Survey and inspection firms want a petrol twin-boom unmanned aircraft that works through most of a day. They fly it from farm strips, with a crew of two and a van.

1. Carry 8 kg of payload, with room for a box of 350 × 180 × 150 mm, reached without taking the wing off.
2. Cruise at 100 km/h and stay up for five hours on one filling.
3. Take off at no more than 42 kg, payload and fuel included. Span no more than 4 m.
4. Stall at 24 m/s or slower when fully loaded.
5. Stand 3 g in turns and gusts, and landings at 1.5 m/s of sink on mown grass or tarmac.
6. Stand and taxi on its own wheels, and steer on the ground.
7. Come apart for the van with hand tools, into pieces no longer than 1.6 m. Nobody should be able to cross the wiring when putting it together.
8. Keep its controls alive if one battery fails. The engine must stop both from a control on the outside and by radio.
9. Take on and give up fuel without any cover being opened.
10. Accept the customer's own autopilot (46 × 82 × 16 mm) and radio (26 × 46 × 12 mm), both fed at 5 V.
11. We expect to sell 100 a year. It is a middle-priced product: cost matters, but not above endurance.
12. We are a small light-airframe shop. We have no room or people for laminating carbon or glass shells, and volumes won't pay for injection tools.

---

**Loads before shapes**

1. *Mass.* The dry budget is 21 kg. With 8 kg of payload and 6 kg of petrol (8 L × 0.75) that makes 35 kg. My sum of the pieces comes nearer 24 kg dry, so I use 38 kg for every load. At 3 g the wing lifts 38 × 9.81 × 3 = 1,120 N. A landing at 1.5 m/s brings 43 J. I take 33 m/s as top speed, where the air's pressure is 667 Pa.

2. *Wing area.* A span of 3.60 m gives 1.35 m². At 24 m/s that needs a lift coefficient of 0.78 at 38 kg, or 0.87 at 42 kg, which a plain section 13% thick should reach without flaps.

**Where engine, joints and tail go**

3. *Engine behind.* In the nose it would blow exhaust over the payload and disturb the pitot tube. Behind the pod, the 558 mm propeller turns between booms 1,224 mm apart, 318 mm clear of each. Two flight batteries, 3.2 kg together, sit in the nose as counterweight.

4. *Wing in three.* Split in the middle, each half would be 1.8 m long and break the van limit. I split it 660 mm out, just beyond the booms, so an outer panel comes off without touching the tail. Each panel carries 330 N at 3 g, about 0.53 m out: 175 N·m. The 22/18 mm carbon joiner (section modulus 577 mm³) sees 303 MPa. A separate 8 mm pin takes the twist, and a toggle latch closes the joint.

5. *Leaning fins.* Fins leaning in by 17.5° carry the stabiliser on their tops. Upright ones would make it 233 mm longer.

**A wooden skin to carry the tail**

6. *Skins.* Film over ribs is lighter, but the booms twist the centre wing. A tail load of 154 N (667 Pa × 0.288 m² × 0.8) puts 77 N × 1.34 m = 103 N·m into each side. Over the 15,600 mm² that the section encloses, this is 103,000 / (2 × 15,600) = 3.3 N/mm. Plywood 1 mm thick takes that as 3.3 MPa; film can't. Whether it buckles between the ribs, 79 mm apart, is still to be worked out. Plywood won't follow the leading edge, so the skins start on sintered PA12 nose strips.

7. *Pod.* Plywood frames carry the loads; formed ABS half shells, 1.6 mm thick, give the shape. ABS would soften round the engine, so the cowling is PPSU. Two front M6 screws reach barrel nuts in a 12 mm frame, and the pod hangs from them; two rear ones hold its back.

**Power, air and petrol**

8. *Engine.* With a lift-to-drag ratio of 10, cruise takes 37 N × 28 m/s / 0.65 = 1.6 kW. A 5.2 kW, 61 cm³ twin leaves power for climb. Five hours on 6 kg allows 0.75 kg/kWh. An aluminium baffle sends the air from two side scoops through the cylinders' fins.

9. *Fuel.* A self-closing coupling in the starboard side fills and empties the tank. The vent rises and runs aft above the tank before it drops, so it can't siphon.

10. *Electricity.* Each flight battery (7.4 V, 40 Ah) has its own switch, fuse and ideal diode. Together they last 80 Ah / 10 A = 8 h, one alone 4 h. The ignition's pack lasts 5.2 Ah / 0.8 A = 6.5 h. An outside button and a radio-worked cut-off each break its supply.

**What each moving axis needs**

11. One type of servo works all eight controls: 1.5 N·m lasting, 2.9 N·m stalled, 300:1 steel gears, two ball bearings. Air loads assume a hinge coefficient of 0.5 at 33 m/s.
- Aileron: needs 1.7 N·m; the 38 mm lever on a 22 mm arm gives 2.6.
- Elevator half: needs 0.8; gets 1.9.
- Rudder: needs 0.6; gets 1.9.
- Steering: 50 N on the wheel × 0.7 × 43 mm trail, standing 4° nose up, = 1.5 N·m; gets 1.9. A bump that drives the nose fork to its stop brings 190 N × 0.7 × about 75 mm = 10 N·m, which can turn the wheel against the servo.
- Throttle: 1.5 N·m at 22 mm is 68 N at the rod, ample for a carburettor shaft.
- Propeller: 5.9 N·m directly from the engine, on the engine's own bearings.

Flaps hang on bonded nylon cloth, which leaves no pins to line up.

**Wheels to save the propeller**

12. *Main gear.* Two sprung struts would need bores, seals and guides. One 8 mm leaf of 7075-T6 does the same work and rocks on rubber pads. I size it for 2 m/s at 38 kg. There I estimate 61 to 73 mm of travel and 370 MPa. The propeller's tips stand about 112 mm off the ground, and about 77 mm with the tail 5° lower, as in a landing. The full 73 mm of travel would leave 4 mm of that, less what the tyres give. The clearance at 1.5 m/s on grass must be worked out with the bow's new place, and the bow's legs lengthened if it falls short. Each main wheel runs on two sealed 608 bearings.

13. *Nose leg.* A trailing fork presses a plunger against a spring inside the strut. It starts to move at about 65 N on the wheel and reaches its stop near 190 N. The fork arms are 3 mm 7075-T6. Plywood cheeks beside the leg's block carry drag back to the bay frame.

**Making a hundred a year**

- Frames, ribs, spars: laser-cut plywood, slotted together, so no jig is needed for each rib. The 18 mm front bolt plate is routed.
- Wing and tail skins: laser-cut plywood, steamed over forms.
- Pod, canopy, cowling: vacuum-formed on cheap tools. Each pod and cowling splits along its centre to leave the form.
- Tips, fairings, fin roots, flaps: sintered PA12, with ways out for the powder.
- Tank: rotationally moulded HDPE, with flange halves welded on to suit its shrinkage.
- Metal: turned bar, a milled collar, main hubs turned and then milled, laser-cut sheet.
- Glue faces are masked before painting.
- Bought: engine, silencers, propeller, servos, batteries, carbon tubes, bearings, latches and connectors.

**Order of assembly and service**

1. Bond frames and floors; fit captive nuts; close the shells and add the saddle.
2. Fit throttle servo and ignition, then the engine with its baffle, then the gear.
3. Slide the tank in from the payload bay; screw down the avionics tray.
4. Fit nose leg, batteries, cowling and propeller.
5. Lay wing and tail leads before the last skins close. Hoses and leads cross the firewall and baffle in grommets, except the spark leads, which pass through the baffle's ducts.
6. Bolt on the centre wing; add booms, tail and outer panels. Keyed plugs meet as the joints of wing, booms and tail close; the centre wing's own leads are plugged into the power board by hand, through the hatch, in sockets of different sizes.

The avionics are reached through the wing's hatch; the whole tray comes out with the wing off. Each servo in wing and tail comes out through its own opening, with a plug beside it.

**Check against the brief**

1. Payload: the room is met. With the canopy off and the wing on, the bay is about 255 mm wide between the sills, 175 mm high below the leads and, even with the batteries moved as below, 845 − 458 = 387 mm long. Balance is missed for an evenly loaded 350 mm box. The 8 kg must be centred 750 mm behind the nose, and the tank begins at 845, so the load's centre must lie within 95 mm of its rear end. The flight batteries must move 200 mm aft, to the payload floor: an even box against the tank is centred at 670, and 8 kg × 80 mm = 3.2 kg × 200 mm. The way of their leads past the switches has to be worked out, and they can only move together with the main bow: alone, they would leave the empty weight 39 − 27 = 12 mm ahead of its axle. The aircraft must not fly with an empty bay. Ballast comes with it, to keep 8 kg at the payload's place on every flight; that is 750 now, and 670 once the batteries have moved. It is eight plates of stainless steel 304, which leaves the compass alone, each 130 × 162 × 6 mm and 1.0 kg (126 cm³ × 7.9 g/cm³). Two straps, packed with them, hold them down through the floor's slots. A lighter payload takes as many plates as it lacks.
2. Cruise and five hours: to be tested. The batteries cover it.
3. Mass: 35 kg by budget, about 38 by my sum, 4 kg under the limit but without the new nose leg and sprung arm; not shown until it is weighed with them. Span 3.60 m: met.
4. Stall: to be tested.
5. 3 g: to be tested. Landing: to be tested on the main gear once the propeller's clearance is settled, missed at the nose. The nose spring reaches its stop at about 1.1 m/s on three wheels; beyond that the fork arms take the blow. A stronger spring doesn't fit in the strut, so strut and fork must be redrawn round one that takes at least (1.5 / 1.1)² = 1.9 times the work before its stop, and more once the main bow moves aft, which puts a greater share of the landing on the nose wheel.
6. Steering: to be tested on tarmac, missed on grass, where bumps can push the nose wheel round. A sprung arm on the steering servo must yield to them and bring the wheel back; its stiffness is to be worked out. Standing: met when loaded, with the weight (24 × 39 + 8 × 255 + 6 × 27) / 38 = 83 mm ahead of the main axle and a tenth of it on the nose wheel; missed when empty. Empty, the weight lies only 39 mm ahead of the main axle and a hand on the tail tips it. It is loaded and serviced with a stand under the tail. The main bow must move aft by more than the 27 mm that the batteries' move costs (3.2 × 200 / 24); how far is to be worked out, as it loads the nose wheel and its steering more. Its rear edge, now some 27 mm short of the front belly drains, then covers them, so they must move too.
7. Van: met; the longest piece is the pod with its propeller, 1.44 m. Keyed plugs prevent crossed wiring.
8. Battery failure and engine stop: met by the circuit, to be tested.
9. Fuelling: met. Petrol attacks ABS; gaskets line the fuel fittings' holes, but the belly drains have bare edges and need inspection, and petrol-proof sleeves before release.
10. Autopilot and radio: met; both lie on the tray at the sizes asked, and take 2 + 1 W of the 5 V converter's 10 W.
11. Cost: not costed; the sum for 100 a year is due before release.
12. Shop limits: met; nothing needs a laminated shell or an injection tool. The carbon tubes are bought.

I haven't yet drawn the new places of batteries, bow and drains, the drains' sleeves, the new nose leg or the sprung arm in the model below. All of these hold up its release. The ballast is loose, as the payload is, and isn't drawn there.

design.py (build123d, millimetres) builds the pieces and their assembly, and ends with product, the parts list, where each made piece names the folder of its shop programs. Its other words: bodies: what moves as one, the first standing still; joins: how the copies of a body hold; joints: a tree, each at 0 in the pose drawn; stops: copies that meet at the end of a range; loops: pins that close a linkage; couples: gears, screws, belts and cables; followers: pushed along until they touch; rolls: how it runs on the floor; springs: their two ends; cables: drawn only; order: each copy with the way it comes from, and how far; show: about six seconds of the product at work; along: threaded on before the wire is fixed; carries: the load of its use; yearly: how many are made in a year; spec: the ratings, loads, sizes and flows of such a product; drives: what moves each axis; tools: tool points with their payload; balances: it walks, flies, swims or balances. Part 1 of 5:

FILE: design.py
"""Skyeye a twin-boom petrol pusher UAV with an H-tail."""
import math
from functools import cache

from build123d import *


# ================================================================ sizes
INCIDENCE, DIHEDRAL, FIN_LEAN, STEER = 2, 0.5, 17.5, 20
BOND, SEAM_BOND, GAP = 0.1, 0.16, 0.5  # a glue line; that between formed halves; a seam between loose pieces
PLY, THICK_PLY, HEAVY_PLY, BEAM_PLY = 3, 6, 9, 12

# ---- Pod. Its frame: x to port, y aft from the nose, z up from the keel.
POD_WALL, POD_END, SADDLE, POD_HALF = 1.6, 1205, 226, 140
DRAFT = 2  # keel and crown fall away to the sides
# station, half width, keel, crown, height of the widest line, fullness below and above it
POD = [(0, 5, 76, 86, 81, 2, 2), (3, 18, 64, 100, 81, 2.1, 2), (12, 36, 50, 122, 82, 2.3, 2), (35, 62, 32, 156, 84, 2.8, 2),
       (75, 90, 14, 196, 87, 3.5, 2.05), (125, 111, 4, 231, 92, 4.3, 2.1), (190, 127, 0, 260, 97, 5.1, 2.25), (270, 136, 0, 279, 100, 5.7, 2.4),
       (370, POD_HALF, 0, 285, 100, 6, 2.5), (500, POD_HALF, 0, 280, 100, 6, 2.6), (620, POD_HALF, 0, 274, 100, 6, 2.7),
       (730, POD_HALF, 0, 272, 100, 6, 3), (800, POD_HALF, 0, 273, 100, 6, 4.8), (872, POD_HALF, 0, 279, 100, 6, 9),
       (1050, POD_HALF, 0, 268, 100, 6, 5.5), (1130, POD_HALF, 0, 256, 100, 6, 4.8), (POD_END + 30, 138, 0, 236, 100, 6, 4)]
SEAM_Y, SEAM_Z, SEAM_ANGLE, SEAM_SLANT = 655, 150, 4.7, 53  # the canopy's corner, and the slopes of its two edges
SCOOP_Z = 135
SCOOP = [(1035, -3, 8), (1075, 5, 22), (1130, 15, 33), (POD_END + 35, 31, 39)]  # station, depth, half height
CANOPY_LATCH_Y, SILL_WIDE, HOOK_Y = 585, 8, 62
# Frames and floors
NOSE_FRAME, BAY_FRAME, WING_FRAME, REAR_FRAME, FIREWALL = 116, 262, 889, 1118, POD_END - HEAVY_PLY
FRAME_TOP, FLOOR_Z, GEAR_PLATE_Z, TANK_FLOOR_Z, RAIL_Z, SHELF_Z = SADDLE - THICK_PLY - BOND, 8, 11, 27, 180, 56
CHEEK_Z, CHEEK_TENON, CHEEK_HOLE, BLOCK_PLAY = 32, 16, (248, 42), 0.5  # of the webs beside the nose leg's block
PAYLOAD_Y, PAYLOAD_SLOTS = 750, (70, 90)  # with 8 kg centred here, the aircraft balances at 23% of the mean chord dry, and 26% with a full tank
TENON, TENON_X, TANK_TENON_X, RAIL_X, RAIL_WIDE = 30, 50, 85, 95, 14
KEEL_W, KEEL_T, KEEL_FRONT, SEAM_TAPE = 24, 1, 200, (25, 0.3)  # behind the seams of pod and cowling
WING_BOLT_X, BOLT_FROM_WEB, BOLT_PLATE_L, WING_WASHER = 76, 22.5, 37, (18, 6.4, 1.6)
FRONT_PLATE_T, FRONT_TENON, TENON_R, WING_SPACER_L, BARREL_D, BARREL_Z = 18, 32, 4, 10, 10, 203  # at the front bolts, which carry the pod in flight
SWITCH_Y, SWITCH_Z, SWITCH_D = (425, 375, 325), 98, 22  # of the two flight batteries and the ignition, flush in the starboard side
PITOT, STATIC, STATIC_TEE_Y = (-10, 81), (520, 112), 800  # flush in the nose and in both parallel sides
SERVICE, SERVICE_PITCH, PAD_H = (1160, 72), 30, 32  # fuel coupling and choke knob, in the starboard side below the scoop
SERVICE_GLUE, VENT_GLUE = 0.4, 0.25  # under the middle of their flat pads
BULKHEAD_D, BULKHEAD_L, GASKET, GASKET_HOLE, VENT_STUB = 10, 26, (24, 1), 12, 20  # both, and the vent, have an M10 x 1 body
LOOM_HOLE, LOOM_X, LOOM_Z, LEAD_HOLE, FUEL_HOLE = 16, (22, 48), 207, (64, 198), (-22, 86)  # ways for cables and hoses
HOSE_HOLE, VENT_WAY, VENT, DRAINS = 8, ((-93, 210), (-110, 206)), (60, SERVICE[0]), [(24, 1108), (24, 1188)]  # the vent's way aft; holes in the belly
TANK_Y, TANK_W, TANK_L, TANK_H, TANK_R, TANK_WALL, TANK_Z, TANK_PLAY = 845, 234, 267, 143, 20, 3, 31, 4  # 8 litres inside
FLANGE_T, FLANGE_W, FLANGE_H, FLANGE_R, FLANGE_SCREW, FLANGE_SPLIT = 4, 254, 175, 16, (112, 81), 3
BUNG_X, BUNG_Z, BUNG_D, VENT_NIPPLE_Y, NIPPLE_D, NIPPLE_L = (-36, -72), 137, 24, 871, 8, 16  # feed and fill in the tank's back, the vent on its top
TRAY_Y, TRAY_W, TRAY_L, TRAY_Z = 984, 204, 160, RAIL_Z + HEAVY_PLY
BOARD_Y, BOARD_W, BOARD_L, BOARD_T, BOARD_HOLES, BOARD_LIFT = 1007, 104, 100, 1.6, (94, 90), 6
INLET, SUPPLY_SOCKET, SIGNAL_SOCKET, SERVO_SOCKET_X, SERVO_SOCKET_Y = (30, -35), (0, -44), (0, 44), (36, 13, -9, -34), 26  # on the board
FLIGHT_PACK, FLIGHT_PACK_X, FLIGHT_PACK_Y, STRAP_PITCH = (60, 108, 108), 66, 204, 56
PACK, PACK_Y, STRAP = (35, 105, 34), 292, 20  # for the ignition

# ---- Cowling and engine
COWL_WALL, COWL_END, COWL_SCRAP, THRUST_Z = 1.2, 1403, 40, 150
COWL = [(POD_END, 138.6, 0, 226, 100, 6, 5), (1260, 137, 2, 223, 102, 5.5, 4.8), (1320, 132, 9, 215, 110, 4.4, 4.4), (1362, 123, 24, 204, 122, 3.4, 4),
        (1384, 112, 52, 194, 132, 3, 3.6), (1402, 92, 96, 183, 140, 3, 3.2), (1407, 83, 113, 179, 143, 3, 3.1)]
COWL_RIDGE = [(POD_END, 92, 110, 240, 180, 3, 3.5), (1260, 84, 108, 240, 178, 3, 3.5), (1320, 68, 104, 232, 172, 3, 3.2), (1370, 54, 110, 220, 162, 2.8, 2.8),
              (COWL_END + 3, 43, 120, 205, 152, 2.4, 2.4)]
BLISTER_X, BLISTER_Z = 90, 88
BLISTER = [(1270, 22, 18), (1315, 45, 29), (1350, 41, 29), (1374, 28, 24), (1386, 16, 16)]  # station, half width, half height
OUTLET_X, OUTLET_Z, OUTLET_W, OUTLET_H, HUB_HOLE, EXHAUST_HOLE = 66, 146, 30, 48, 50, 24
BELLY_OUTLET_Z, BELLY_OUTLET = 68, (96, 50)  # makes the outlets 2.6 times the scoops
COWL_SCREW_Y, COWL_SCREW_ANGLES, COWL_BLOCK, COWL_WASHER = POD_END + 6 + BOND, (-18, 43), 12, 1
# A 61 cm3 opposed twin and a 22 x 10 pusher propeller, whose pitch runs 36 m/s at 8500 rpm
MOUNT_Y, MOUNT_X, MOUNT_Z, MOUNT_T, CYLINDER_Y, HUB_FACE, HUB_PCD, TAILPIPE = 45, 30, 40, 6, 100, 204, 29, 94
PROP_R, PROP_PITCH, PROP_HUB, PROP_WASHER = 279, 254, 24, 4
THROTTLE_Z, THROTTLE_X, THROTTLE_SERVO_Y = THRUST_Z - 55, 11.5, 1171
MOUNT_WASHER, BAFFLE_T, BAFFLE_GAP, BAFFLE_HOLE, DUCT_X, DUCT_H, DUCT_FLAP, DUCT_R = (25, 5.3, 1.5), 1.2, 1.5, 10, (42, 98), 62, 28, 1.5
STAY, STAY_PLACES, SEAL_LIP = (10, 5), ((96, 196), (112, 80), (36, 30)), (1.2, 3)  # they keep the baffle's first mode over 200 Hz, against 142 at full speed
STAY_WASHER = (12, 4.3, 1)  # bonded to the firewall
STAY_L, STANDOFF_L = [MOUNT_Y - BAFFLE_T - washer[2] for washer in (STAY_WASHER, MOUNT_WASHER)]
CHOKE_X, CHOKE_Z, CHOKE_LEVER, CHOKE_SWING, CHOKE_STROKE, CHOKE_WAY_Z = -36, 82, 15, 70, 17, 68
IGNITION, IGNITION_PLACE, IGNITION_HOLES, IGNITION_LUG = (60, 40, 25), (75, 52), 50, 2  # on the engine's side of the firewall

# ---- Wing. Its frame: origin on the centre section's leading edge, y along the chord.
SKIN, WING_Y, CHORD, CENTRE_HALF, JOINT_GAP = 1, 794, 420, 660, 0.6
NOSE_SHARE, NOSE_LIP = 0.115, 14  # plywood can't take the leading edge's curve: the skins begin on the lips of a sintered strip
PANEL, TIP_LEAD, TIP_CHORD, TIP_LENGTH = 1040, 93, 292, 100
NOTCH_X, NOTCH_Y, HATCH_FRONT, HATCH_REAR, HATCH_PIN_X, HATCH_RIB_X, WING_LATCH_Y = 123, 75, 133, 330, 80, 105, 78
HATCH_PIN_TIP, HATCH_KNOB, HATCH_PIN_TRAVEL = 127.5, 162, 14  # drawn back, the pins clear the spar's cap by 2
# step, share of the tip's length, leading edge, trailing edge, their rise, and thickness
TIP = [(0, 0, TIP_LEAD, TIP_LEAD + TIP_CHORD, 0, 0, 1), (1, 0.35, 98, 385, 3, 5, 0.93), (2, 0.64, 116, 385, 11, 20, 0.76),
       (3, 0.86, 160, 385, 25, 41, 0.54), (4, 1, 230, 385, 42, 59, 0.3)]
TUBE_Y, TUBE_Z, TUBE_D, TUBE_BORE, JOINER_D, JOINER_L, SLEEVE_L = 148, 14, 25, 22.2, 22, 520, 270
# Spars, ribs and pins
CENTRE_REAR, OUTER_REAR, CENTRE_CAP, OUTER_CAP, CAP_T, CENTRE_BAYS = 329.5, 287, 20, 15, 2, 6
CENTRE_SPAR = TUBE_Y - (TUBE_D + BEAM_PLY) / 2 - BOND
SLEEVE_WEB_Y = TUBE_Y + (TUBE_D + THICK_PLY) / 2 + BOND
OUTER_SPAR = SLEEVE_WEB_Y + (THICK_PLY + PLY) / 2 + BOND
PIN_Y, PIN_Z, PIN_D, PIN_L, PLUG_Y, PLUG_Z, PLUG_D, PLUG_L = 262, 12, 8, 30, 186, 15, 12, 14
PLUG_SHOULDER, PLUG_FLAT, PLUG_NECK, SOCKET_NECK = 15, 5, THICK_PLY + 0.5, THICK_PLY + 0.15
AILERON_HINGE, AILERON_ROOT, AILERON_TIP, AILERON_SERVO = 0.72, 443, 1030, (582, 226)
SINTER_WALL, CENTRE_STRIP_WALL = 1.2, 1.6  # of tips, fairings and fin roots, and of the leading edge by which the aircraft is lifted
SPIGOT, SPIGOT_NOSE = 8, NOSE_LIP + 2 * BOND  # how far a tip, a fin root or an elbow reaches into the skins, and where it begins

# ---- Booms and tail, in the wing's frame
BOOM_X, BOOM_Z, BOOM_D, BOOM_BORE, BOOM_FRONT, BOOM_END, BOOM_BOLT_Y, BOOM_BUTTON = 612, -32, 30, 27, 200, 1298, 395, 14
FAIRING_END, SIGHT_HOLE = 489, 6
TONGUE_W, TONGUE, TONGUE_TOP, BOOM_PIN_Y, BOOM_PIN_Z, BOOM_RING, BOOM_LEAD_Y = 12, (166, 326), 19, (212, 314), 9, 24, 176
FAIRING = [(60, 3, -21, -12, -16, 2, 2), (72, 11, -33, -6, -19, 2, 2), (108, 17.5, -47, 0, -27, 2, 2.3), (180, 19.5, -52, 4, -31, 2, 2.6),
           (300, 19.5, -51.5, 8, BOOM_Z, 2, 2.6), (385, 18.5, -51, 1.5, BOOM_Z, 2, 2.3), (418, 18, -50.5, -2, BOOM_Z, 2, 2),
           (447, 17.5, -49.5, -12, BOOM_Z, 2, 2), (FAIRING_END, 17.5, -49.5, -14.5, BOOM_Z, 2, 2)]
COLLAR_D, COLLAR_L, FERRULE_NOSE, FERRULE_TAIL, FERRULE_BORE, FERRULE_WAIST = 36, 13, 55, 50, 24, 18
BOOM_PLUG_FLANGE, BOOM_KEY_W, BOOM_KEY_AT, DOWEL_D, DOWEL_L, PLUG_DOWEL, SOCKET_DOWEL = 1.5, 4, 10, 2, 6, 8, 10  # the dowels count from the mating face
FIN_SPAN, FIN_FOOT, FIN_LEAD, FIN_CHORD, STAB_LEAD, STAB_CHORD, ELBOW = 388, 26, 1321, 314, 1392, 299, 14
FIN_ROOT = [(BOOM_END + COLLAR_L + BOND, 17, -17, 17, 0, 2, 2), (1340, 17.5, -17.5, 23, 0, 2, 2), (1400, 19, -18, 23, 0, 2, 2), (1500, 18.5, -18, 19, 0, 2, 2),
            (1575, 14, -18, 18, 0, 2, 2), (1618, 8, -11, 18, 3, 2, 2), (1641, 3, 4, 18, 11, 2, 2)]
TAIL_HINGE, RUDDER_SERVO, STAB_SCREW_Y = 0.76, (150, 1512), (STAB_LEAD + 48, STAB_LEAD + 200)
FIN_TUBE_Y, FIN_TUBE_D, FIN_LEAD_Y, STAB_SPAR, ELEVATOR_SERVO = 1424, 12, 1458, STAB_LEAD + 70, (250, STAB_LEAD + 152)

# ---- Servos and linkages: standard case 40 x 20, holes 48 x 10, 25-tooth spline
SERVO_W, SERVO_L, SERVO_DEEP, SERVO_TAB, SERVO_HOLES, SERVO_OFF = 20, 40, 24, 2.5, (10, 48), -10
ARM, ARM_Z, ARM_T, BALL_NECK, HORN_T, HORN_OUT, SERVO_RIB = 22, 12.5, 3, 4, 2, 10, 22
TAPE_W, TAPE_T, HINGE_GAP, THROW_GAP, SURFACE_GAP = 24, 0.5, 0.4, 1, 1.5
PILOT, SMALL_PILOT = 2.1, 1.6  # for tapping screws of 2.9 and 2.2
LEAD_NOTCH, SERVO_PLUG, SERVO_PLUG_X = 4, (8, 24, 6), 16

# ---- Landing gear, in the pod's frame
BOW_Y, BOW_T, BOW_FLAT, BOW_R, BOW_ANGLE, BOW_LEG, BOW_WIDE, BOW_NARROW, BOW_BOLTS = 1027, 8, 122, 200, 82, 30, 100, 70, (190, 64)
BOW_PAD = (24, 6.4, 3)  # rubber, on which the bow rocks as it flexes; its screws are set with thread lock
MAIN_D, MAIN_W, MAIN_R, MAIN_RIM, MAIN_HUB, MAIN_SPACER = 125, 38, 9, 100, 34, 4
NOSE_D, NOSE_W, NOSE_R, NOSE_RIM, NOSE_HUB, NOSE_SPACER = 100, 30, 14, 55, 28, 4
STRUT_Y, STRUT_D, STRUT_NECK, STRUT_FOOT, STRUT_SHOULDER, STRUT_TOP = 143, 18, 14, -160, 14, 83
BLOCK_W, BLOCK_L, BLOCK_H, BLOCK_BOLTS, BUSH_D, BUSH_L, BUSH_FLANGE = 36, 34, 56, (26, 46), 18, 15, 2
TILLER, TILLER_T, TILLER_HUB, STEER_SERVO_Y = 28, 8, 12, 208
COLLAR_H, LUG_W, PIVOT_Y, PIVOT_DROP, OIL_HOLE, STRUT_HOLE, STRUT_HOLE_Z = 12, 14, -25, 9, 5, 4, -28
FORK_ANGLE, FORK_L, FORK_T, FORK_BEND, FORK_R, ROLLER_AT, ROLLER_D, FORK_TRAVEL = 60, 128, 3, 30, 15, 40, 12, 20
FORK_BUSH, FORK_SLEEVE_D, PLUNGER_PLAY = (8, 6, 13.8), 5.95, 0.08  # in the pivot and in the roller
PIVOT_HOLE, AXLE_HOLE, BEARING_PRESS = 4.1, 5.1, 0.008
MAIN_BEARING_W, NOSE_BEARING_W = 7, 5
MAIN_SEAT, NOSE_SEAT = (22, 19, MAIN_BEARING_W), (16, 13, NOSE_BEARING_W)  # seat, bore and depth for sealed bearings 608-2RS and 625-2RS
MAIN_SLEEVE, NOSE_SLEEVE, BOW_SPACER, WING_SPACER, STANDOFF = (12, 8.1), (7, AXLE_HOLE), (24, 6.6), (16, 6.6), (16, 5.5)  # outside and bore
MAIN_WASHER = (28, 8.4, 2)
PLUNGER_D, PLUNGER_BORE, SPRING_D, SPRING_WIRE, SPRING_COILS, SPRING_FITTED, SPRING_FREE = 14, 80, 13.6, 2.7, 9, 45, 49  # 185 to 600 N, which is 65 to 190 N at the wheel


# ================================================================ curves and bodies
def sin(a):
    return math.sin(math.radians(a))


def cos(a):
    return math.cos(math.radians(a))


def tan(a):
    return math.tan(math.radians(a))


def solve(f, low, high):
    """Where the rising function f passes zero."""
    for _ in range(32):
        mid = (low + high) / 2
        low, high = (mid, high) if f(mid) < 0 else (low, mid)
    return mid


def steps(a, b, count):
    return [a + (b - a) * k / count for k in range(count + 1)]


def frame(origin, x, z):
    z = Vector(z).normalized()
    return Plane(origin=origin, x_dir=Vector(x) - z * z.dot(Vector(x)), z_dir=z).location


def point(place, *p):
    return (place * Pos(Vector(*p))).position


def way(place, *d):
    return point(place, *d) - place.position


def other(place):
    """The same place on the other side, for a piece that is mirrored in its own x."""
    flip = lambda v: Vector(-v.X, v.Y, v.Z)
    return frame(flip(place.position), -flip(way(place, 1, 0, 0)), flip(way(place, 0, 0, 1)))


def both(place):
    return [place, other(place)]


def row_at(rows, y):
    """The row at station y, on curves that pass through the given rows and never overshoot them."""
    k = max([0] + [i for i in range(len(rows) - 1) if rows[i][0] <= y])
    rate = lambda i, j: (rows[i + 1][j] - rows[i][j]) / (rows[i + 1][0] - rows[i][0])

    def slope(i, j):
        if i in (0, len(rows) - 1):
            return rate(min(i, len(rows) - 2), j)
        p, q = rate(i - 1, j), rate(i, j)
        return 2 * p * q / (p + q) if p * q > 0 else 0

    h = rows[k + 1][0] - rows[k][0]
    t = (y - rows[k][0]) / h
    return [(1 + 2 * t) * (1 - t) ** 2 * rows[k][j] + t * (1 - t) ** 2 * h * slope(k, j) + t * t * (3 - 2 * t) * rows[k + 1][j]
            + t * t * (t - 1) * h * slope(k + 1, j) for j in range(1, len(rows[0]))]


class Hull:
    """A smooth body along y through rows. Round a section, angle 0 is the port side and 90 the crown."""

    def __init__(self, rows, draft=0, count=32):
        self.rows, self.lean, self.count = rows, tan(draft), count

    def outer(self, y, angle):
        half, keel, crown, mid, below, above = row_at(self.rows, y)
        high, n = (crown - mid, above) if sin(angle) > 0 else (mid - keel, below)
        r = (abs(cos(angle)) ** n + abs(sin(angle)) ** n) ** (-1 / n)
        x = half * r * cos(angle)
        return Vector(x, y, mid + (high - abs(x) * self.lean) * r * sin(angle))

    def normal(self, y, angle):
        return (self.outer(y + 0.1, angle) - self.outer(y - 0.1, angle)).cross(self.outer(y, angle + 0.2) - self.outer(y, angle - 0.2)).normalized()

    def point(self, y, angle, wall=0):
        """The point at station y that lies wall inside the surface."""
        n = self.normal(y, angle)
        return self.outer(y, angle) - Vector(n.X, 0, n.Z) * wall / (1 - n.Y ** 2)

    def angle(self, y, z, wall=0):
        return solve(lambda a: self.point(y, a, wall).Z - z, -88, 88)

    def half(self, y, z, wall=0):
        return self.point(y, self.angle(y, z, wall), wall).X

    def under(self, y, x, wall=0):
        """The angle at which the belly passes x."""
        return solve(lambda a: self.point(y, a, wall).X - x, -90, -30)

    def seat(self, y, angle):
        """A place on the surface: z outward, y up along it."""
        return frame(self.outer(y, angle), (0, 1, 0), self.normal(y, angle))

    def ring(self, at):
        points = [at(225 + 360 * k / self.count) for k in range(self.count)]
        return Wire([Edge.make_spline(points, periodic=True, parameters=list(range(self.count + 1)))])

    def section(self, y, wall=0):
        return self.ring(lambda a: self.point(y, a, wall))

    def solid(self, wall=0, start=None, end=None, count=14):
        """The body, or with wall the room inside it."""
        return Solid.make_loft([self.section(y, wall) for y in steps(start or self.rows[0][0], end or self.rows[-1][0], count)])

    def tape(self, angle, wall, start, end):
        """A tape inside the keel (angle -90) or the crown (90)."""
        def strip(y):
            reach = solve(lambda a: abs(self.point(y, angle + a, wall).X) - SEAM_TAPE[0] / 2, 0, 45)
            return closed(*[[self.point(y, angle + a, wall + deep) for a in steps(-reach, reach, 7)] for deep in (0, SEAM_TAPE[1])])
        return Solid.make_loft([strip(y) for y in steps(start, end, 12)])


def slab(x0, x1, y0, y1, z0, z1):
    return Solid.make_box(x1 - x0, y1 - y0, z1 - z0, Plane((x0, y0, z0)))


def rod(d, start, along, length):
    return Solid.make_cylinder(d / 2, length, Plane(origin=start, z_dir=along))


def prism(points, x0=-200, x1=200):
    """A side outline (y, z), from x0 to x1."""
    return Solid.extrude(Face(Wire.make_polygon([(x0, y, z) for y, z in points])), (x1 - x0, 0, 0))


def spline(points):
    return Edge.make_spline(points, parameters=list(range(len(points))))


def closed(a, b):
    """Two splines, joined by a line at each end where they don't meet."""
    nose = [Edge.make_line(b[0], a[0])] if (a[0] - b[0]).length > 1e-4 else []
    return Wire([spline(a), Edge.make_line(a[-1], b[-1]), spline(b[::-1]), *nose])


POD_HULL, COWL_HULL, RIDGE_HULL = Hull(POD, DRAFT, 48), Hull(COWL, DRAFT, 48), Hull(COWL_RIDGE, DRAFT)
SCOOP_HULL = Hull([(y, 25, SCOOP_Z - high, SCOOP_Z + high, SCOOP_Z, 3, 3) for y, _, high in SCOOP], 8, 24)
BLISTER_HULL = Hull([(y, half, BLISTER_Z - high, BLISTER_Z + high, BLISTER_Z, 2, 2) for y, half, high in BLISTER], count=16)
SEAM_ON_POD = Pos(0, SEAM_Y, SEAM_Z) * Rot(SEAM_ANGLE, 0, 0)


@cache
def pod_body(wall=0):
    stations = [POD[-1][0] * t ** 1.9 for t in steps(0, 1, 40)]
    tip = POD_HULL.ring(lambda a: POD_HULL.outer(0, a) + Vector(0, wall, 0))
    rings = [POD_HULL.ring(lambda a: POD_HULL.outer(y, a) - POD_HULL.normal(y, a) * wall) for y in stations[1:-1]]
    return Solid.make_loft([tip, *rings, POD_HULL.section(stations[-1], wall)])


def scoop_section(y, grow=0):
    return Pos(POD_HALF + SCOOP_HULL.rows[0][1] - row_at(SCOOP, y)[0], 0, 0) * SCOOP_HULL.section(y, -grow)


def scoop(grow=0):
    """The sunk cooling ramp in the port side."""
    return Solid.make_loft([scoop_section(y, grow) for y in steps(SCOOP[0][0], SCOOP[-1][0], 8)])


def canopy_edge(lift=0):
    """Nose, corner and top of the canopy's edge as (y, z), moved by lift toward the canopy."""
    corner = point(SEAM_ON_POD, 0, -lift * tan((SEAM_SLANT - SEAM_ANGLE) / 2), lift)
    y, z = corner.Y, corner.Z
    return [(y - 700, z - 700 * tan(SEAM_ANGLE)), (y, z), (y + 160 / tan(SEAM_SLANT), z + 160)]


def canopy_space(lift=0):
    edge = canopy_edge(lift)
    return prism([*edge, (edge[0][0], edge[2][1])])


def cowl_body(wall=0):
    """The port side of the cowling: shoulders, ridge and the blister over the silencer. Its back leans in by 5 deg."""
    back = lambda y: Pos(0, y - wall, 0) * Rot(0, 0, -5) * slab(-300, 300, 0, 60, -20, 300)
    stations = [COWL[-1][0] - (COWL[-1][0] - POD_END + COWL_SCRAP + 15) * t ** 1.5 for t in steps(1, 0, 30)]
    shoulders = Solid.make_loft([COWL_HULL.section(y, wall) for y in stations])
    blister = Pos(BLISTER_X, 0, 0) * BLISTER_HULL.solid(wall).cut(back(BLISTER[-1][0] - 2))
    return shoulders.fuse(RIDGE_HULL.solid(wall, POD_END - COWL_SCRAP - 16)).cut(back(COWL_END)).fuse(blister)


class Panel:
    """A straight-tapered lifting surface: x along the span, y aft, z toward the hinged skin."""

    def __init__(self, span, lead, chord, shape, hinge=1):
        self.span, self.leads, self.chords, self.shape, self.hinge = span, lead, chord, shape, hinge

    def lead(self, x):
        return self.leads[0] + (self.leads[1] - self.leads[0]) * x / self.span

    def chord(self, x):
        return self.chords[0] + (self.chords[1] - self.chords[0]) * x / self.span

    def hinge_y(self, x):
        return self.lead(x) + self.hinge * self.chord(x)

    def flat(self, x, s, side, wall=0):
        """(y, z) of the upper (side 1) or lower (-1) surface at share s * s of the chord, wall inside it."""
        c = self.chord(x)
        outer = lambda v: complex(c * v * v, c * self.shape(v, side) + SKIN * v * v)
        run = outer(min(s + 1e-4, 1)) - outer(max(s - 1e-4, 0)) if s else 1j
        p = outer(s) - 1j * wall * run / abs(run)
        return self.lead(x) + p.real, side * p.imag

    def share(self, x, y, side, wall=0):
        return solve(lambda s: self.flat(x, s, side, wall)[0] - y, 0, 1)

    def z(self, x, y, side, wall=0):
        return self.flat(x, self.share(x, y, side, wall), side, wall)[1]

    def mid(self, x, y):
        return (self.z(x, y, 1) + self.z(x, y, -1)) / 2

    def curve(self, x, side, wall=0, front=None, rear=None, first=0):
        a, b = self.share(x, front, side, wall) if front else first, self.share(x, rear, side, wall) if rear else 1
        return [Vector(x, *self.flat(x, s, side, wall)) for s in steps(a, b, 20)]

    def ends(self, x, nose, front, rear):
        return self.lead(x) + nose if nose else front and self.hinge_y(x) + front, rear and self.hinge_y(x) + rear

    def solid(self, x0, x1, wall=0, nose=None, front=None, rear=None):
        """The body from x0 to x1; nose counts from the leading edge, front and rear from the hinge line."""
        section = lambda x: closed(*[self.curve(x, side, wall, *self.ends(x, nose, front, rear)) for side in (1, -1)])
        return Solid.make_loft([section(x0), section(x1)], ruled=True)

    def skin(self, x0, x1, side, nose=None, rear=None):
        """One skin, from the nose strip, or cut off like the body."""
        def strip(x):
            return closed(*[self.curve(x, side, wall, *self.ends(x, nose, None, rear), NOSE_SHARE) for wall in (0, SKIN)])
        return Solid.make_loft([strip(x) for x in steps(x0, x1, 4)])

    def nose(self, x0, x1):
        """The leading edge, with a step down to the lip under each skin."""
        def section(x):
            step = NOSE_SHARE - 0.0015
            front = [Vector(x, *self.flat(x, abs(s), 1 if s > 0 else -1)) for s in steps(-step, step, 12)]
            low, top = [self.curve(x, side, SKIN + BOND, rear=self.lead(x) + NOSE_LIP, first=step)[::4] for side in (-1, 1)]
            return Wire([spline(front), Edge.make_line(front[-1], top[0]), spline(top), Edge.make_line(top[-1], low[-1]), spline(low[::-1]), Edge.make_line(low[0], front[0])])
        return Solid.make_loft([section(x0), section(x1)], ruled=True)

    def seat(self, x, y, side, wall=0, reach=(-5, 5)):
        """A flat place that meets the surface at both ends of reach: z outward, y aft."""
        at = lambda dx, dy: Vector(x + dx, y + dy, self.z(x + dx, y + dy, side, wall))
        a, b = at(0, reach[0]), at(0, reach[1])
        across = (at(5, sum(reach) / 2) - at(-5, sum(reach) / 2)) * side
        return frame(a - (b - a) * reach[0] / (reach[1] - reach[0]), across, across.cross(b - a))

    def hinge_at(self, x0, x1):
        """The middle of a hinge tape under the skin: x along the hinge, z outward."""
        a, b = [Vector(x, self.hinge_y(x), self.z(x, self.hinge_y(x), 1, SKIN + BOND + TAPE_T / 2)) for x in (x0, x1)]
        middle = (x0 + x1) / 2
        return frame((a + b) / 2, b - a, way(self.seat(middle, self.hinge_y(middle), 1), 0, 0, 1))

    def servo_at(self, x, y):
        """Where a servo's tabs bear, just inside the skin opposite the hinge."""
        return self.seat(x, y, -1, SKIN + 2 * BOND, (SERVO_OFF - 34, SERVO_OFF + 34))

    def horn_at(self, servo):
        """The hole of the horn that this servo drives."""
        x = point(self.servo_at(*servo), -ARM, 0, 0).X - BALL_NECK - HORN_T / 2
        return Pos(x, self.hinge_y(x), self.z(x, self.hinge_y(x), -1) - HORN_OUT)


def wing_shape(s, side):
    """13% thick, with a flat bottom that lies level on the pod."""
    u = s * s
    return 0.226 * s * (1 - u) * (1 + 0.4 * u) if side > 0 else (1 - u) * (tan(INCIDENCE) + SKIN / CHORD) * math.sqrt(1 - max(1 - u / 0.2, 0) ** 4)


def tail_shape(s, side):
    """Symmetric, 10% thick."""
    return 0.128 * s * (1 - s * s) * (1 + 0.1 * s * s)


FIN_TOP, STAB_HALF = FIN_SPAN - ELBOW, BOOM_X - FIN_SPAN * sin(FIN_LEAN) - ELBOW
CENTRE = Panel(CENTRE_HALF, (0, 0), (CHORD, CHORD), wing_shape)
OUTER = Panel(PANEL, (0, TIP_LEAD), (CHORD, TIP_CHORD), wing_shape, AILERON_HINGE)
FIN = Panel(FIN_SPAN, (FIN_LEAD, STAB_LEAD), (FIN_CHORD, STAB_CHORD), tail_shape, TAIL_HINGE)
STAB = Panel(STAB_HALF, (STAB_LEAD, STAB_LEAD), (STAB_CHORD, STAB_CHORD), tail_shape, TAIL_HINGE)

WING_ON_POD = Pos(0, WING_Y, SADDLE + (SKIN + CHORD * tan(INCIDENCE)) * cos(INCIDENCE)) * Rot(-INCIDENCE, 0, 0)
POD_ON_WING = WING_ON_POD.inverse()
OUTER_ON_WING = Pos(CENTRE_HALF + JOINT_GAP, 0, 0) * Rot(0, -DIHEDRAL, 0)  # port
FIN_ON_WING = frame((-BOOM_X, 0, BOOM_Z), (sin(FIN_LEAN), 0, cos(FIN_LEAN)), (-cos(FIN_LEAN), 0, sin(FIN_LEAN)))  # starboard
STAB_ON_WING = Pos(0, 0, BOOM_Z + FIN_SPAN * cos(FIN_LEAN))
STAB_ON_FIN = FIN_ON_WING.inverse() * STAB_ON_WING


def tip_body(wall=0, first=0, last=4):
    """The upturned tip of the port wing, in the outer panel's frame."""
    def section(step):
        t, lead, trail, rise, lift, thick = row_at(TIP, step)
        panel = Panel(1, (lead, lead), (trail - lead,) * 2, lambda s, side: thick * wing_shape(s, side))
        up = lambda p: Vector(PANEL + BOND + t * (TIP_LENGTH - BOND), p.Y, p.Z + rise + (lift - rise) * (p.Y - lead) / (trail - lead))
        return closed(*[[up(p) for p in panel.curve(0, side, wall, wall and lead + 10, wall and trail - 35)] for side in (1, -1)])
    return Solid.make_loft([section(step) for step in steps(first, last, 16)])


def elbow_body(wall=0):
    """The corner from the starboard fin to the stabiliser, in the fin's frame."""
    def section(t):
        sides = []
        for side in (1, -1):
            low = FIN.curve(FIN_TOP + BOND, side, wall, *FIN.ends(FIN_TOP, wall and 12, None, wall and -20))
            top = [point(STAB_ON_FIN, p) for p in STAB.curve(-STAB_HALF, side, wall, *STAB.ends(0, wall and 9.5, None, wall and -19))]
            knee = [Vector(FIN_SPAN + a.Z * tan(45 - FIN_LEAN / 2), b.Y, a.Z) for a, b in zip(low, top)]
            sides.append([a * (1 - t) ** 3 + k * 3 * t * (1 - t) + b * t ** 3 for a, k, b in zip(low, knee, top)])
        return closed(*sides)
    return Solid.make_loft([section(t) for t in (0, 0.12, 0.28, 0.5, 0.72, 0.88, 1)])


def mirrored(piece):
    with BuildPart() as twin:
        add(piece.mirror(Plane.YZ))
    return twin.part


# ================================================================ the pod
INSIDE, POD_STEP = POD_WALL + 1.5 * BOND, WING_Y + NOTCH_Y - 1
ON_FLOOR = (Align.CENTER, Align.CENTER, Align.MIN)
HANGING = (Align.CENTER, Align.CENTER, Align.MAX)
LATCH_HOLES, LATCH_BASE, LATCH_REACH, HOOK_FACE = 10, 22, 33, -5


def canopy_latch_seats():
    """The port latch under the seam, and its keeper, whose hook meets the latch's wire."""
    seam = SEAM_Z - (SEAM_Y - CANOPY_LATCH_Y) * tan(SEAM_ANGLE)
    seat = lambda z: POD_HULL.seat(CANOPY_LATCH_Y, POD_HULL.angle(CANOPY_LATCH_Y, z))
    latch = seat(seam - LATCH_BASE)
    return latch, seat(solve(lambda z: HOOK_FACE + 0.8 - point(seat(z).inverse() * latch, 0, LATCH_REACH, 3).Y, seam, seam + 25))


def latch_screws(seat, keeper=False):
    return [seat * (Pos(d, 0, 0) if keeper else Pos(0, d, 0)) for d in (-LATCH_HOLES / 2, LATCH_HOLES / 2)]


CANOPY_LATCH, CANOPY_KEEPER = canopy_latch_seats()
GEAR_BOLTS = [Pos(x * BOW_BOLTS[0] / 2, BOW_Y + y * BOW_BOLTS[1] / 2, 0) for x in (1, -1) for y in (-1, 1)]
*SWITCH_SEATS, SERVICE_SEAT = [other(POD_HULL.seat(y, POD_HULL.angle(y, z))) for y, z in (*[(y, SWITCH_Z) for y in SWITCH_Y], SERVICE)]
STATIC_SEAT, VENT_SEAT = POD_HULL.seat(STATIC[0], POD_HULL.angle(*STATIC)), other(POD_HULL.seat(VENT[1], POD_HULL.under(VENT[1], VENT[0])))
BULKHEAD_SEATS = [*[SERVICE_SEAT * Pos(s * SERVICE_PITCH / 2, 0, 0) for s in (-1, 1)], VENT_SEAT]  # fuel coupling, choke and vent
PITOT_SEAT = Pos(PITOT[0], 1, PITOT[1]) * Rot(0, 0, -10) * Rot(90, 0, 0) * Pos(0, 0, -BOND / 2)
COWL_SEATS = [frame(COWL_HULL.outer(COWL_SCREW_Y, a), (0, 1, 0), (COWL_HULL.normal(COWL_SCREW_Y, a).X, 0, COWL_HULL.normal(COWL_SCREW_Y, a).Z)) for a in COWL_SCREW_ANGLES]
POD_HOLES = [(Pos(0, STRUT_Y, 4) * Rot(180, 0, 0), STRUT_D + 3), *[(p * Pos(0, 0, 6) * Rot(180, 0, 0), BOW_SPACER[0] + 1) for p in GEAR_BOLTS[:2]],
             *[(p, 2.4) for p in latch_screws(CANOPY_LATCH)], *[(Pos(*p, 3) * Rot(180, 0, 0), 7) for p in DRAINS], (STATIC_SEAT, 4.2)]
STARBOARD_HOLES = [*[(p, SWITCH_D + 0.5) for p in SWITCH_SEATS], (PITOT_SEAT, 4.2), *[(p, GASKET_HOLE + 0.2) for p in BULKHEAD_SEATS]]
CANOPY_HOLES = [(SEAM_ON_POD.inverse() * q, 2.4) for p in latch_screws(CANOPY_KEEPER, True) for q in both(p)]
COWL_HOLES = [(p, 3.2) for p in COWL_SEATS]


def drilled(holes):
    """Drills through a shell, for holes given as (place, diameter)."""
    return [place * rod(d, (0, 0, -5), (0, 0, 1), 10) for place, d in holes]


def wing_seat_edge():
    """The pod's edge under the wing's leading edge, from the saddle forward and up, as (y, z)."""
    nose = [point(WING_ON_POD, 0, *CENTRE.flat(0, s, -1, -GAP)) for s in (0.3, 0.2, 0.12, 0.06)]
    return [(POD_STEP, SADDLE - GAP), *[(p.Y, p.Z) for p in nose], (WING_Y - 1, nose[-1].Z + 2), (WING_Y - 1, 300)]


@cache
def make_port_pod_shell():
    with BuildPart() as shell:
        add(pod_body())
        add(slab(-200, SEAM_BOND / 2, -10, 1300, -10, 300), mode=Mode.SUBTRACT)
        add(scoop(), mode=Mode.SUBTRACT)
        add(canopy_space(), mode=Mode.SUBTRACT)
        add(prism([(POD_STEP, 300), (POD_STEP, SADDLE - GAP), (POD_END, SADDLE - GAP), (POD_END, -10), (1300, -10), (1300, 300)]), mode=Mode.SUBTRACT)
        add(prism([(POD_STEP + 5, 300), (POD_STEP + 5, SADDLE - GAP), *wing_seat_edge()], NOTCH_X - GAP), mode=Mode.SUBTRACT)
        add(pod_body(POD_WALL).cut(scoop(POD_WALL)), mode=Mode.SUBTRACT)
        add(drilled(POD_HOLES), mode=Mode.SUBTRACT)
    return shell.part


def make_starboard_pod_shell():
    with BuildPart() as shell:
        add(make_port_pod_shell().mirror(Plane.YZ))
        add(drilled(STARBOARD_HOLES), mode=Mode.SUBTRACT)
    return shell.part


def make_canopy():
    """In the seam's frame."""
    with BuildPart() as canopy:
        add(SEAM_ON_POD.inverse() * (pod_body() & canopy_space(GAP)))
        add(SEAM_ON_POD.inverse() * pod_body(POD_WALL), mode=Mode.SUBTRACT)
        add(drilled(CANOPY_HOLES), mode=Mode.SUBTRACT)
    return canopy.part


@cache
def make_port_cowl():
    with BuildPart() as cowl:
        add(cowl_body())
        add(slab(-200, SEAM_BOND / 2, 1100, 1500, -10, 300), mode=Mode.SUBTRACT)
        add(slab(-200, 200, 1100, POD_END + GAP, -10, 300), mode=Mode.SUBTRACT)
        add(cowl_body(COWL_WALL), mode=Mode.SUBTRACT)
        with BuildSketch(Plane.XZ.offset(-COWL_END - 5)):
            with Locations((0, THRUST_Z)):
                Circle(HUB_HOLE / 2)
            with Locations((OUTLET_X, OUTLET_Z)):
                SlotOverall(OUTLET_H, OUTLET_W, 90)
            with Locations((0, BELLY_OUTLET_Z)):
                SlotOverall(*BELLY_OUTLET)
            with Locations((BLISTER_X, BLISTER_Z)):
                Circle(EXHAUST_HOLE / 2)
        extrude(amount=45, mode=Mode.SUBTRACT)
        add(drilled(COWL_HOLES), mode=Mode.SUBTRACT)
    return cowl.part


def make_cowl_block():
    """Glued to the firewall; the cowling's screw goes into it"""
    with BuildPart() as block:
        with BuildSketch(Plane.YZ):
            with Locations((0, -8)):
                RectangleRounded(16, 16, 2)
        extrude(amount=COWL_BLOCK / 2, both=True)
        add(rod(PILOT, (0, 0, 1), (0, 0, -1), 18), mode=Mode.SUBTRACT)
    return block.part


KEEL_Z = POD_WALL + BOND + KEEL_W / 2 * tan(DRAFT)


def make_keel_strip():
    """Let into the frames; both shells are glued onto it"""
    with BuildPart() as strip:
        with BuildSketch(Plane.XY.offset(KEEL_Z)), Locations((0, (KEEL_FRONT + POD_END) / 2)):
            Rectangle(KEEL_W, POD_END - KEEL_FRONT)
        extrude(amount=KEEL_T)
    return strip.part


def frame_outline(y, thick, top):
    """The pod's inside at a frame, up to top and clear of the keel strip, as a face in (x, z)."""
    y = y if y < 500 else y + thick
    last = POD_HULL.angle(y, top, INSIDE)
    side = [Vector(p.X, p.Z) for p in (POD_HULL.point(y, a, INSIDE + BOND * (a < -80)) for a in steps(-90, last, 24))]
    points = [Vector(-p.X, p.Y) for p in side[:0:-1]] + side
    outline = Face(Wire([Edge.make_spline(points), Edge.make_line(points[-1], points[0])]))
    return outline.cut(Face(Wire.make_rect(KEEL_W + 1, 2 * (KEEL_Z + KEEL_T + BOND)))) if y > KEEL_FRONT else outline


def mortises(z, thick, places=(-TENON_X, TENON_X), wide=TENON):
    """Cuts, from the sketch in hand, the holes for a plate whose underside is at z."""
    with Locations(*[(x, z + thick / 2) for x in places]):
        Rectangle(wide + 2 * BOND, thick + 2 * BOND, mode=Mode.SUBTRACT)


def holes(d, *places):
    """Cuts round holes from the sketch in hand."""
    with Locations(*places):
        Circle(d / 2, mode=Mode.SUBTRACT)


def window(x0, x1, y0, y1, r):
    """Cuts a rounded opening from the sketch in hand."""
    with Locations(((x0 + x1) / 2, (y0 + y1) / 2)):
        RectangleRounded(abs(x1 - x0), y1 - y0, r, mode=Mode.SUBTRACT)


def pair(x, y):
    return [(x, y), (-x, y)]


def under_sill(y):
    return SEAM_Z - (SEAM_Y - y) * tan(SEAM_ANGLE) - (THICK_PLY + BOND / 2) / cos(SEAM_ANGLE)


BLOCK_Z = STRUT_SHOULDER + BUSH_FLANGE
BLOCK_SCREWS = [(x * BLOCK_BOLTS[0] / 2, BLOCK_Z + BLOCK_H / 2 + z * BLOCK_BOLTS[1] / 2) for x in (1, -1) for z in (-1, 1)]
CHEEK_X, BLOCK_FACE = (BLOCK_W + THICK_PLY) / 2 + BLOCK_PLAY, NOSE_FRAME + HEAVY_PLY
FLANGE_SCREWS = [p for s in (-1, 1) for p in pair(FLANGE_SCREW[0], TANK_Z + TANK_H / 2 + s * FLANGE_SCREW[1])]
STAY_HOLES, CHOKE_WAY = [p for place in STAY_PLACES for p in pair(*place)], (CHOKE_X, CHOKE_WAY_Z)

MOUNT_HOLES = [p for z in (-MOUNT_Z, MOUNT_Z) for p in pair(MOUNT_X, THRUST_Z + z)]
IGNITION_SCREWS = [(IGNITION_PLACE[0], IGNITION_PLACE[1] + s * IGNITION_HOLES / 2) for s in (1, -1)]
THROTTLE_ROD = (THROTTLE_X + ARM_Z - BALL_NECK, THROTTLE_Z - ARM)
THROTTLE_SERVO_X, THROTTLE_PLATE_Z, THROTTLE_TENON = THROTTLE_ROD[0] - ARM, THROTTLE_ROD[1] - ARM_Z + BALL_NECK - THICK_PLY, 16
LOOM_HOLES = [p for x in LOOM_X for p in pair(x, LOOM_Z)]
PITOT_WAY = (-25, 84)


def make_nose_frame():
    with BuildPart() as plate:
        with BuildSketch(Plane.XZ.offset(-NOSE_FRAME)):
            add(frame_outline(NOSE_FRAME, HEAVY_PLY, under_sill(NOSE_FRAME)))
            mortises(SHELF_Z - BOND, THICK_PLY + 2 * BOND)  # the laser cuts no narrower slot in this thickness
            mortises(CHEEK_Z, CHEEK_TENON, (-CHEEK_X, CHEEK_X), THICK_PLY + 2 * BOND)
            holes(5.5, *BLOCK_SCREWS)
            window(TILLER - 9, TILLER + 9, 66, 88, 3)  # the tiller swings into it
            holes(HOSE_HOLE, PITOT_WAY)
        extrude(amount=-HEAVY_PLY)
    return plate.part


def make_nose_cheek():
    """One on each side of the nose leg's block. With belly and shelf they make a box that takes the wheel's drag from the nose frame to the bay frame"""
    front, rear, top = BLOCK_FACE + BOND, BAY_FRAME - BOND, SHELF_Z - BOND
    belly = [(y, POD_HULL.point(y, POD_HULL.under(y, CHEEK_X + THICK_PLY / 2, INSIDE), INSIDE).Z) for y in steps(front, rear, 8)]
    with BuildPart() as cheek:
        with BuildSketch(Plane.YZ):
            with BuildLine():
                Spline(*belly)
                Polyline(belly[-1], (rear, top), (front, top), belly[0])
            make_face()
            with Locations((NOSE_FRAME, CHEEK_Z)):
                Rectangle(BAY_FRAME + PLY - NOSE_FRAME, CHEEK_TENON, align=(Align.MIN, Align.MIN))
            holes(12, CHEEK_HOLE)  # for the steering servo's lead
        extrude(amount=THICK_PLY / 2, both=True)
    return cheek.part


def make_bay_frame():
    with BuildPart() as plate:
        with BuildSketch(Plane.XZ.offset(-BAY_FRAME)):
            add(frame_outline(BAY_FRAME, PLY, under_sill(BAY_FRAME)))
            mortises(SHELF_Z, THICK_PLY)
            mortises(FLOOR_Z, THICK_PLY)
            window(-112, 112, 68, 98, 10)
            mortises(CHEEK_Z, CHEEK_TENON, (-CHEEK_X, CHEEK_X), THICK_PLY)
            for side in (1, -1):
                window(side * 42, side * 100, 24, 48, 10)
            holes(12, *BLOCK_SCREWS)  # for the driver
        extrude(amount=-PLY)
    return plate.part


def make_wing_frame():
    """The wing's front bolts go down its edge into two barrel nuts. The tank slides in through it from the payload bay."""
    with BuildPart() as plate:
        with BuildSketch(Plane.XZ.offset(-WING_FRAME)):
            add(frame_outline(WING_FRAME, BEAM_PLY, FRAME_TOP))
            window(-TANK_W / 2 - TANK_PLAY, TANK_W / 2 + TANK_PLAY, TANK_FLOOR_Z + PLY, RAIL_Z, TANK_R)
            mortises(GEAR_PLATE_Z, BEAM_PLY)
            mortises(TANK_FLOOR_Z, 2 * THICK_PLY, (-TANK_TENON_X, TANK_TENON_X))
            mortises(RAIL_Z - 3, HEAVY_PLY + 3, (-RAIL_X, RAIL_X), RAIL_WIDE)
            holes(LOOM_HOLE, *LOOM_HOLES)
            holes(HOSE_HOLE, VENT_WAY[0])
            holes(PILOT, *FLANGE_SCREWS)
            holes(BARREL_D + 2 * BOND, *pair(WING_BOLT_X, BARREL_Z))
        extrude(amount=-BEAM_PLY)
        add([rod(6.6, (x, y, FRAME_TOP), (0, 0, -1), WING_BOLT_DEEP) for x, y in WING_BOLTS[:2]], mode=Mode.SUBTRACT)
    return plate.part


def make_rear_frame():
    with BuildPart() as plate:
        with BuildSketch(Plane.XZ.offset(-REAR_FRAME)):
            add(frame_outline(REAR_FRAME, THICK_PLY, FRAME_TOP))
            for side in (1, -1):
                add(scoop_face(REAR_FRAME + THICK_PLY, side), mode=Mode.SUBTRACT)
            window(-90, 90, 114, 168, 15)
            for side in (1, -1):
                window(side * 24, side * 105, 52, 98, 15)
            mortises(GEAR_PLATE_Z, BEAM_PLY)
            mortises(TANK_FLOOR_Z, PLY + 1.2, (-TANK_TENON_X, TANK_TENON_X))
            mortises(RAIL_Z, HEAVY_PLY, (-RAIL_X, RAIL_X), RAIL_WIDE)
            mortises(THROTTLE_PLATE_Z, THICK_PLY, [THROTTLE_SERVO_X], THROTTLE_TENON)
            window(-55, 55, 194, 210, 7)
            holes(HOSE_HOLE, VENT_WAY[1])
        extrude(amount=-THICK_PLY)
    return plate.part


def scoop_face(y, side):
    ring = scoop_section(y, INSIDE + 1).edges()[0]
    return Face(Wire([Edge.make_spline([Vector(side * p.X, p.Z) for p in ring.positions(steps(0, 1, 32)[:-1])], periodic=True)]))


def make_firewall():
    with BuildPart() as plate:
        with BuildSketch(Plane.XZ.offset(-FIREWALL)):
            add(frame_outline(FIREWALL, HEAVY_PLY, FRAME_TOP))
            for side in (1, -1):
                add(scoop_face(POD_END, side), mode=Mode.SUBTRACT)
            holes(5.5, *MOUNT_HOLES, *STAY_HOLES)
            holes(PILOT, *IGNITION_SCREWS)
            holes(LOOM_HOLE, LEAD_HOLE, FUEL_HOLE, CHOKE_WAY, (THROTTLE_ROD[0], THROTTLE_ROD[1] + 1))
            mortises(THROTTLE_PLATE_Z, THICK_PLY + 0.4, [THROTTLE_SERVO_X], THROTTLE_TENON)
        extrude(amount=-HEAVY_PLY)
    return plate.part


def plan_outline(y0, y1, z):
    """The pod's inside from y0 to y1 at height z, as a face in (x, y)."""
    side = [Vector(POD_HULL.half(y, z, INSIDE), y) for y in steps(y0, y1, 12)]
    return Face(closed(side, [Vector(-p.X, p.Y) for p in side]))


def tenons(y0, y1, places=(-TENON_X, TENON_X), wide=TENON):
    with Locations(*[(x, (y0 + y1) / 2) for x in places]):
        Rectangle(wide, y1 - y0)


def servo_window(seat):
    """Cuts the opening for a servo, the notch for its lead and the four pilot holes from the sketch in hand."""
    with Locations(seat * Pos(0, SERVO_OFF)):
        Rectangle(SERVO_W + 0.6, SERVO_L + 0.6, mode=Mode.SUBTRACT)
        with Locations((0, -SERVO_L / 2)):
            SlotOverall(3 * LEAD_NOTCH, LEAD_NOTCH, 90, mode=Mode.SUBTRACT)
        with GridLocations(*SERVO_HOLES, 2, 2):
            Circle(PILOT / 2, mode=Mode.SUBTRACT)


def make_nose_shelf():
    with BuildPart() as plate:
        with BuildSketch(Plane.XY.offset(SHELF_Z)):
            add(plan_outline(BLOCK_FACE + BOND, BAY_FRAME - BOND, SHELF_Z))
            tenons(NOSE_FRAME, BAY_FRAME + PLY)
            window(-BLOCK_W / 2 - BLOCK_PLAY, BLOCK_W / 2 + BLOCK_PLAY, NOSE_FRAME - 5, BLOCK_FACE + BLOCK_L + 4, 1)
            servo_window(Pos(0, STEER_SERVO_Y) * Rot(0, 0, 180))
            with Locations(*pair(FLIGHT_PACK_X, FLIGHT_PACK_Y)), GridLocations(FLIGHT_PACK[0] + 3, STRAP_PITCH, 2, 2):
                SlotOverall(STRAP + 8, 6, 90, mode=Mode.SUBTRACT)
        extrude(amount=THICK_PLY)
    return plate.part


def make_payload_floor():
    with BuildPart() as plate:
        with BuildSketch(Plane.XY.offset(FLOOR_Z)):
            add(plan_outline(BAY_FRAME + PLY + BOND, WING_FRAME - BOND, FLOOR_Z))
            tenons(BAY_FRAME, BAY_FRAME + 10)
            with Locations((0, PACK_Y)), GridLocations(1, PACK[0] + 3, 1, 2):
                SlotOverall(STRAP + 8, 6, mode=Mode.SUBTRACT)
            with Locations((0, PAYLOAD_Y - 1.5 * PAYLOAD_SLOTS[1])), GridLocations(*PAYLOAD_SLOTS, 3, 5):  # for its straps; a lighter payload lies further forward
                SlotOverall(36, 6, 90, mode=Mode.SUBTRACT)
        extrude(amount=THICK_PLY)
    return plate.part


def between_frames(z):
    """Adds, to the sketch in hand, a floor from the wing frame to the rear frame that reaches the shells at height z."""
    with Locations((0, (WING_FRAME + BEAM_PLY + REAR_FRAME) / 2)):
        Rectangle(2 * POD_HULL.half(BOW_Y, z, INSIDE), REAR_FRAME - WING_FRAME - BEAM_PLY - 2 * BOND)


def make_gear_plate():
    with BuildPart() as plate:
        with BuildSketch(Plane.XY.offset(GEAR_PLATE_Z)):
            between_frames(GEAR_PLATE_Z)
            tenons(WING_FRAME, REAR_FRAME + THICK_PLY)
            holes(7.5, *GEAR_BOLTS)
            window(-32, 32, WING_FRAME + 30, REAR_FRAME - 18, 20)
        extrude(amount=BEAM_PLY)
    return plate.part


def make_tank_floor():
    with BuildPart() as plate:
        with BuildSketch(Plane.XY.offset(TANK_FLOOR_Z)):
            between_frames(TANK_FLOOR_Z)
            tenons(WING_FRAME, REAR_FRAME + THICK_PLY, (-TANK_TENON_X, TANK_TENON_X))
            window(-40, 40, WING_FRAME + 35, REAR_FRAME - 20, 20)
        extrude(amount=PLY)
    return plate.part


TRAY_SCREWS = [p for y in (-35, TRAY_L / 2 - 8) for p in pair(RAIL_X, TRAY_Y + y)]  # all four under the saddle's opening
BOARD_SCREWS = [p for y in (-1, 1) for p in pair(BOARD_HOLES[0] / 2, BOARD_Y + y * BOARD_HOLES[1] / 2)]


def make_tray_rail():
    with BuildPart() as rail:
        with BuildSketch(Plane.XY.offset(RAIL_Z)):
            tenons(WING_FRAME, REAR_FRAME + THICK_PLY, [0], RAIL_WIDE)
            holes(SMALL_PILOT, *[(0, y) for _, y in TRAY_SCREWS[::2]])
        extrude(amount=HEAVY_PLY)
    return rail.part


def make_tray():
    with BuildPart() as tray:
        with BuildSketch(Plane.XY.offset(TRAY_Z)):
            with Locations((0, TRAY_Y)):
                RectangleRounded(TRAY_W, TRAY_L, 3)
                with GridLocations(25, 50, 6, 3):
                    Rectangle(5, 28, mode=Mode.SUBTRACT)
                with GridLocations(164, 50, 2, 2):
                    Rectangle(5, 28, mode=Mode.SUBTRACT)
            holes(2.4, *TRAY_SCREWS)
            holes(3.4, *BOARD_SCREWS)
        extrude(amount=PLY)
    return tray.part


def make_throttle_plate():
    """The servo's screws face the opening in the saddle."""
    with BuildPart() as plate:
        with BuildSketch(Plane.XY.offset(THROTTLE_PLATE_Z)):
            tenons(REAR_FRAME + THICK_PLY + BOND, FIREWALL - BOND, [THROTTLE_SERVO_X], 2 * SERVO_W)
            tenons(REAR_FRAME, POD_END, [THROTTLE_SERVO_X], THROTTLE_TENON)
            servo_window(Pos(THROTTLE_SERVO_X, THROTTLE_SERVO_Y))
        extrude(amount=THICK_PLY)
    return plate.part


def on_web(y, z):
    """The station at which a face of a web, at y in the wing, passes the height z."""
    face = point(WING_ON_POD, 0, y, 0)
    return face.Y + (z - face.Z) * tan(INCIDENCE)


BOLT_PLATE_Z = SADDLE + SKIN + BOND
FRONT_PLATE_Z, WING_BOLT_DEEP = BOLT_PLATE_Z + WING_SPACER_L, 27
WING_BOLT_Y = [WING_FRAME + BEAM_PLY / 2, on_web(CENTRE_REAR + PLY / 2, BOLT_PLATE_Z + HEAVY_PLY) + BOND / 2 + BOLT_FROM_WEB]
WING_BOLTS = [p for y in WING_BOLT_Y for p in pair(WING_BOLT_X, y)]


def make_wing_saddle():
    with BuildPart() as plate:
        with BuildSketch(Plane.XY.offset(SADDLE - THICK_PLY)):
            add(plan_outline(POD_STEP + 2, POD_END, SADDLE - GAP))
            window(-105, 105, 935, 1108, 8)  # the tray lifts out here
            window(-55, 55, 1129, 1191, 10)  # the throttle servo, the engine's nuts and the fuel hoses are reached here
            holes(7.5, *WING_BOLTS)
        extrude(amount=THICK_PLY)
    return plate.part


def make_sill():
    """Stiffens the bay's edge and carries the canopy; in the seam's frame"""
    def edge(station, inset):
        spots = [point(SEAM_ON_POD, 0, station, z) for z in (0, -THICK_PLY)]
        return Vector(min(POD_HULL.half(p.Y, p.Z, INSIDE) for p in spots) - inset, station)

    outside = [edge(-635 + 632 * t ** 1.6, 0) for t in steps(0, 1, 22)]
    inside = [edge(y, SILL_WIDE + max(-y - 380, 0) / 20) for y in steps(-530, 5, 12)]
    with BuildPart() as sill:
        with BuildSketch():
            add(Face(closed(outside, [Vector(-p.X, p.Y) for p in outside])))
            add(Face(closed(inside, [Vector(-p.X, p.Y) for p in inside])), mode=Mode.SUBTRACT)
            with Locations((0, HOOK_Y - SEAM_Y + 1.5)):
                Rectangle(THICK_PLY + 0.4, 23, mode=Mode.SUBTRACT)
        extrude(amount=-THICK_PLY)
    return sill.part


def make_canopy_hook():
    """Its finger runs forward and down under the sill, in line with the canopy's slanted edge"""
    roof = [point(SEAM_ON_POD.inverse(), POD_HULL.point(y, 88, INSIDE + 0.1)) for y in steps(14, 60, 6)]
    roof = [(p.Y, p.Z) for p in roof]
    y, run = HOOK_Y - SEAM_Y, 1 / tan(SEAM_SLANT - SEAM_ANGLE)
    finger = [(y + 8 + 2 * run, 2), (y + 8 - 16 * run, -16), (y - 4.5 - 16 * run, -16), (y - 4.5 + 2 * run, 2)]
    with BuildPart() as hook:
        with BuildSketch(Plane.YZ):
            with BuildLine():
                Spline(*roof)
                Polyline(roof[-1], (y + 16, 16), *finger, (roof[0][0], 2), roof[0])
            make_face()
        extrude(amount=THICK_PLY / 2, both=True)
    return hook.part


def make_latch_pad():
    """Behind the skin, for the screws of a latch or a keeper"""
    with BuildPart() as pad:
        with BuildSketch():
            RectangleRounded(14, 22, 2)
            holes(SMALL_PILOT, (0, -LATCH_HOLES / 2), (0, LATCH_HOLES / 2))
        extrude(amount=-THICK_PLY)
    return pad.part


def make_service_pad():
    """Glued to the shell and to both frames, so that they take the push on the fuel coupling and the pull on the choke"""
    with BuildPart() as pad:
        with BuildSketch():
            Rectangle(FIREWALL - REAR_FRAME - THICK_PLY - 4 * BOND, PAD_H)
            holes(BULKHEAD_D + 0.4, *pair(SERVICE_PITCH / 2, 0))
        extrude(amount=-THICK_PLY)
    return pad.part


def make_vent_pad():
    """Behind the belly, for the vent's nut"""
    with BuildPart() as pad:
        with BuildSketch():
            RectangleRounded(PAD_H, PAD_H, 4)
            holes(BULKHEAD_D + 0.4, (0, 0))
        extrude(amount=-THICK_PLY)
    return pad.part


def tank_body(wall=0):
    """Its outside shows the seam of the mould."""
    with BuildPart() as body:
        Box(TANK_W - 2 * wall, TANK_L - 2 * wall, TANK_H - 2 * wall)
        fillet(body.edges(), TANK_R - wall)
        if not wall:
            with BuildSketch(Plane.YZ):
                Rectangle(TANK_L + 2, TANK_H + 2)
                RectangleRounded(TANK_L - 0.6, TANK_H - 0.6, TANK_R - 0.3, mode=Mode.SUBTRACT)
            extrude(amount=0.6, both=True, mode=Mode.SUBTRACT)
    return body.part
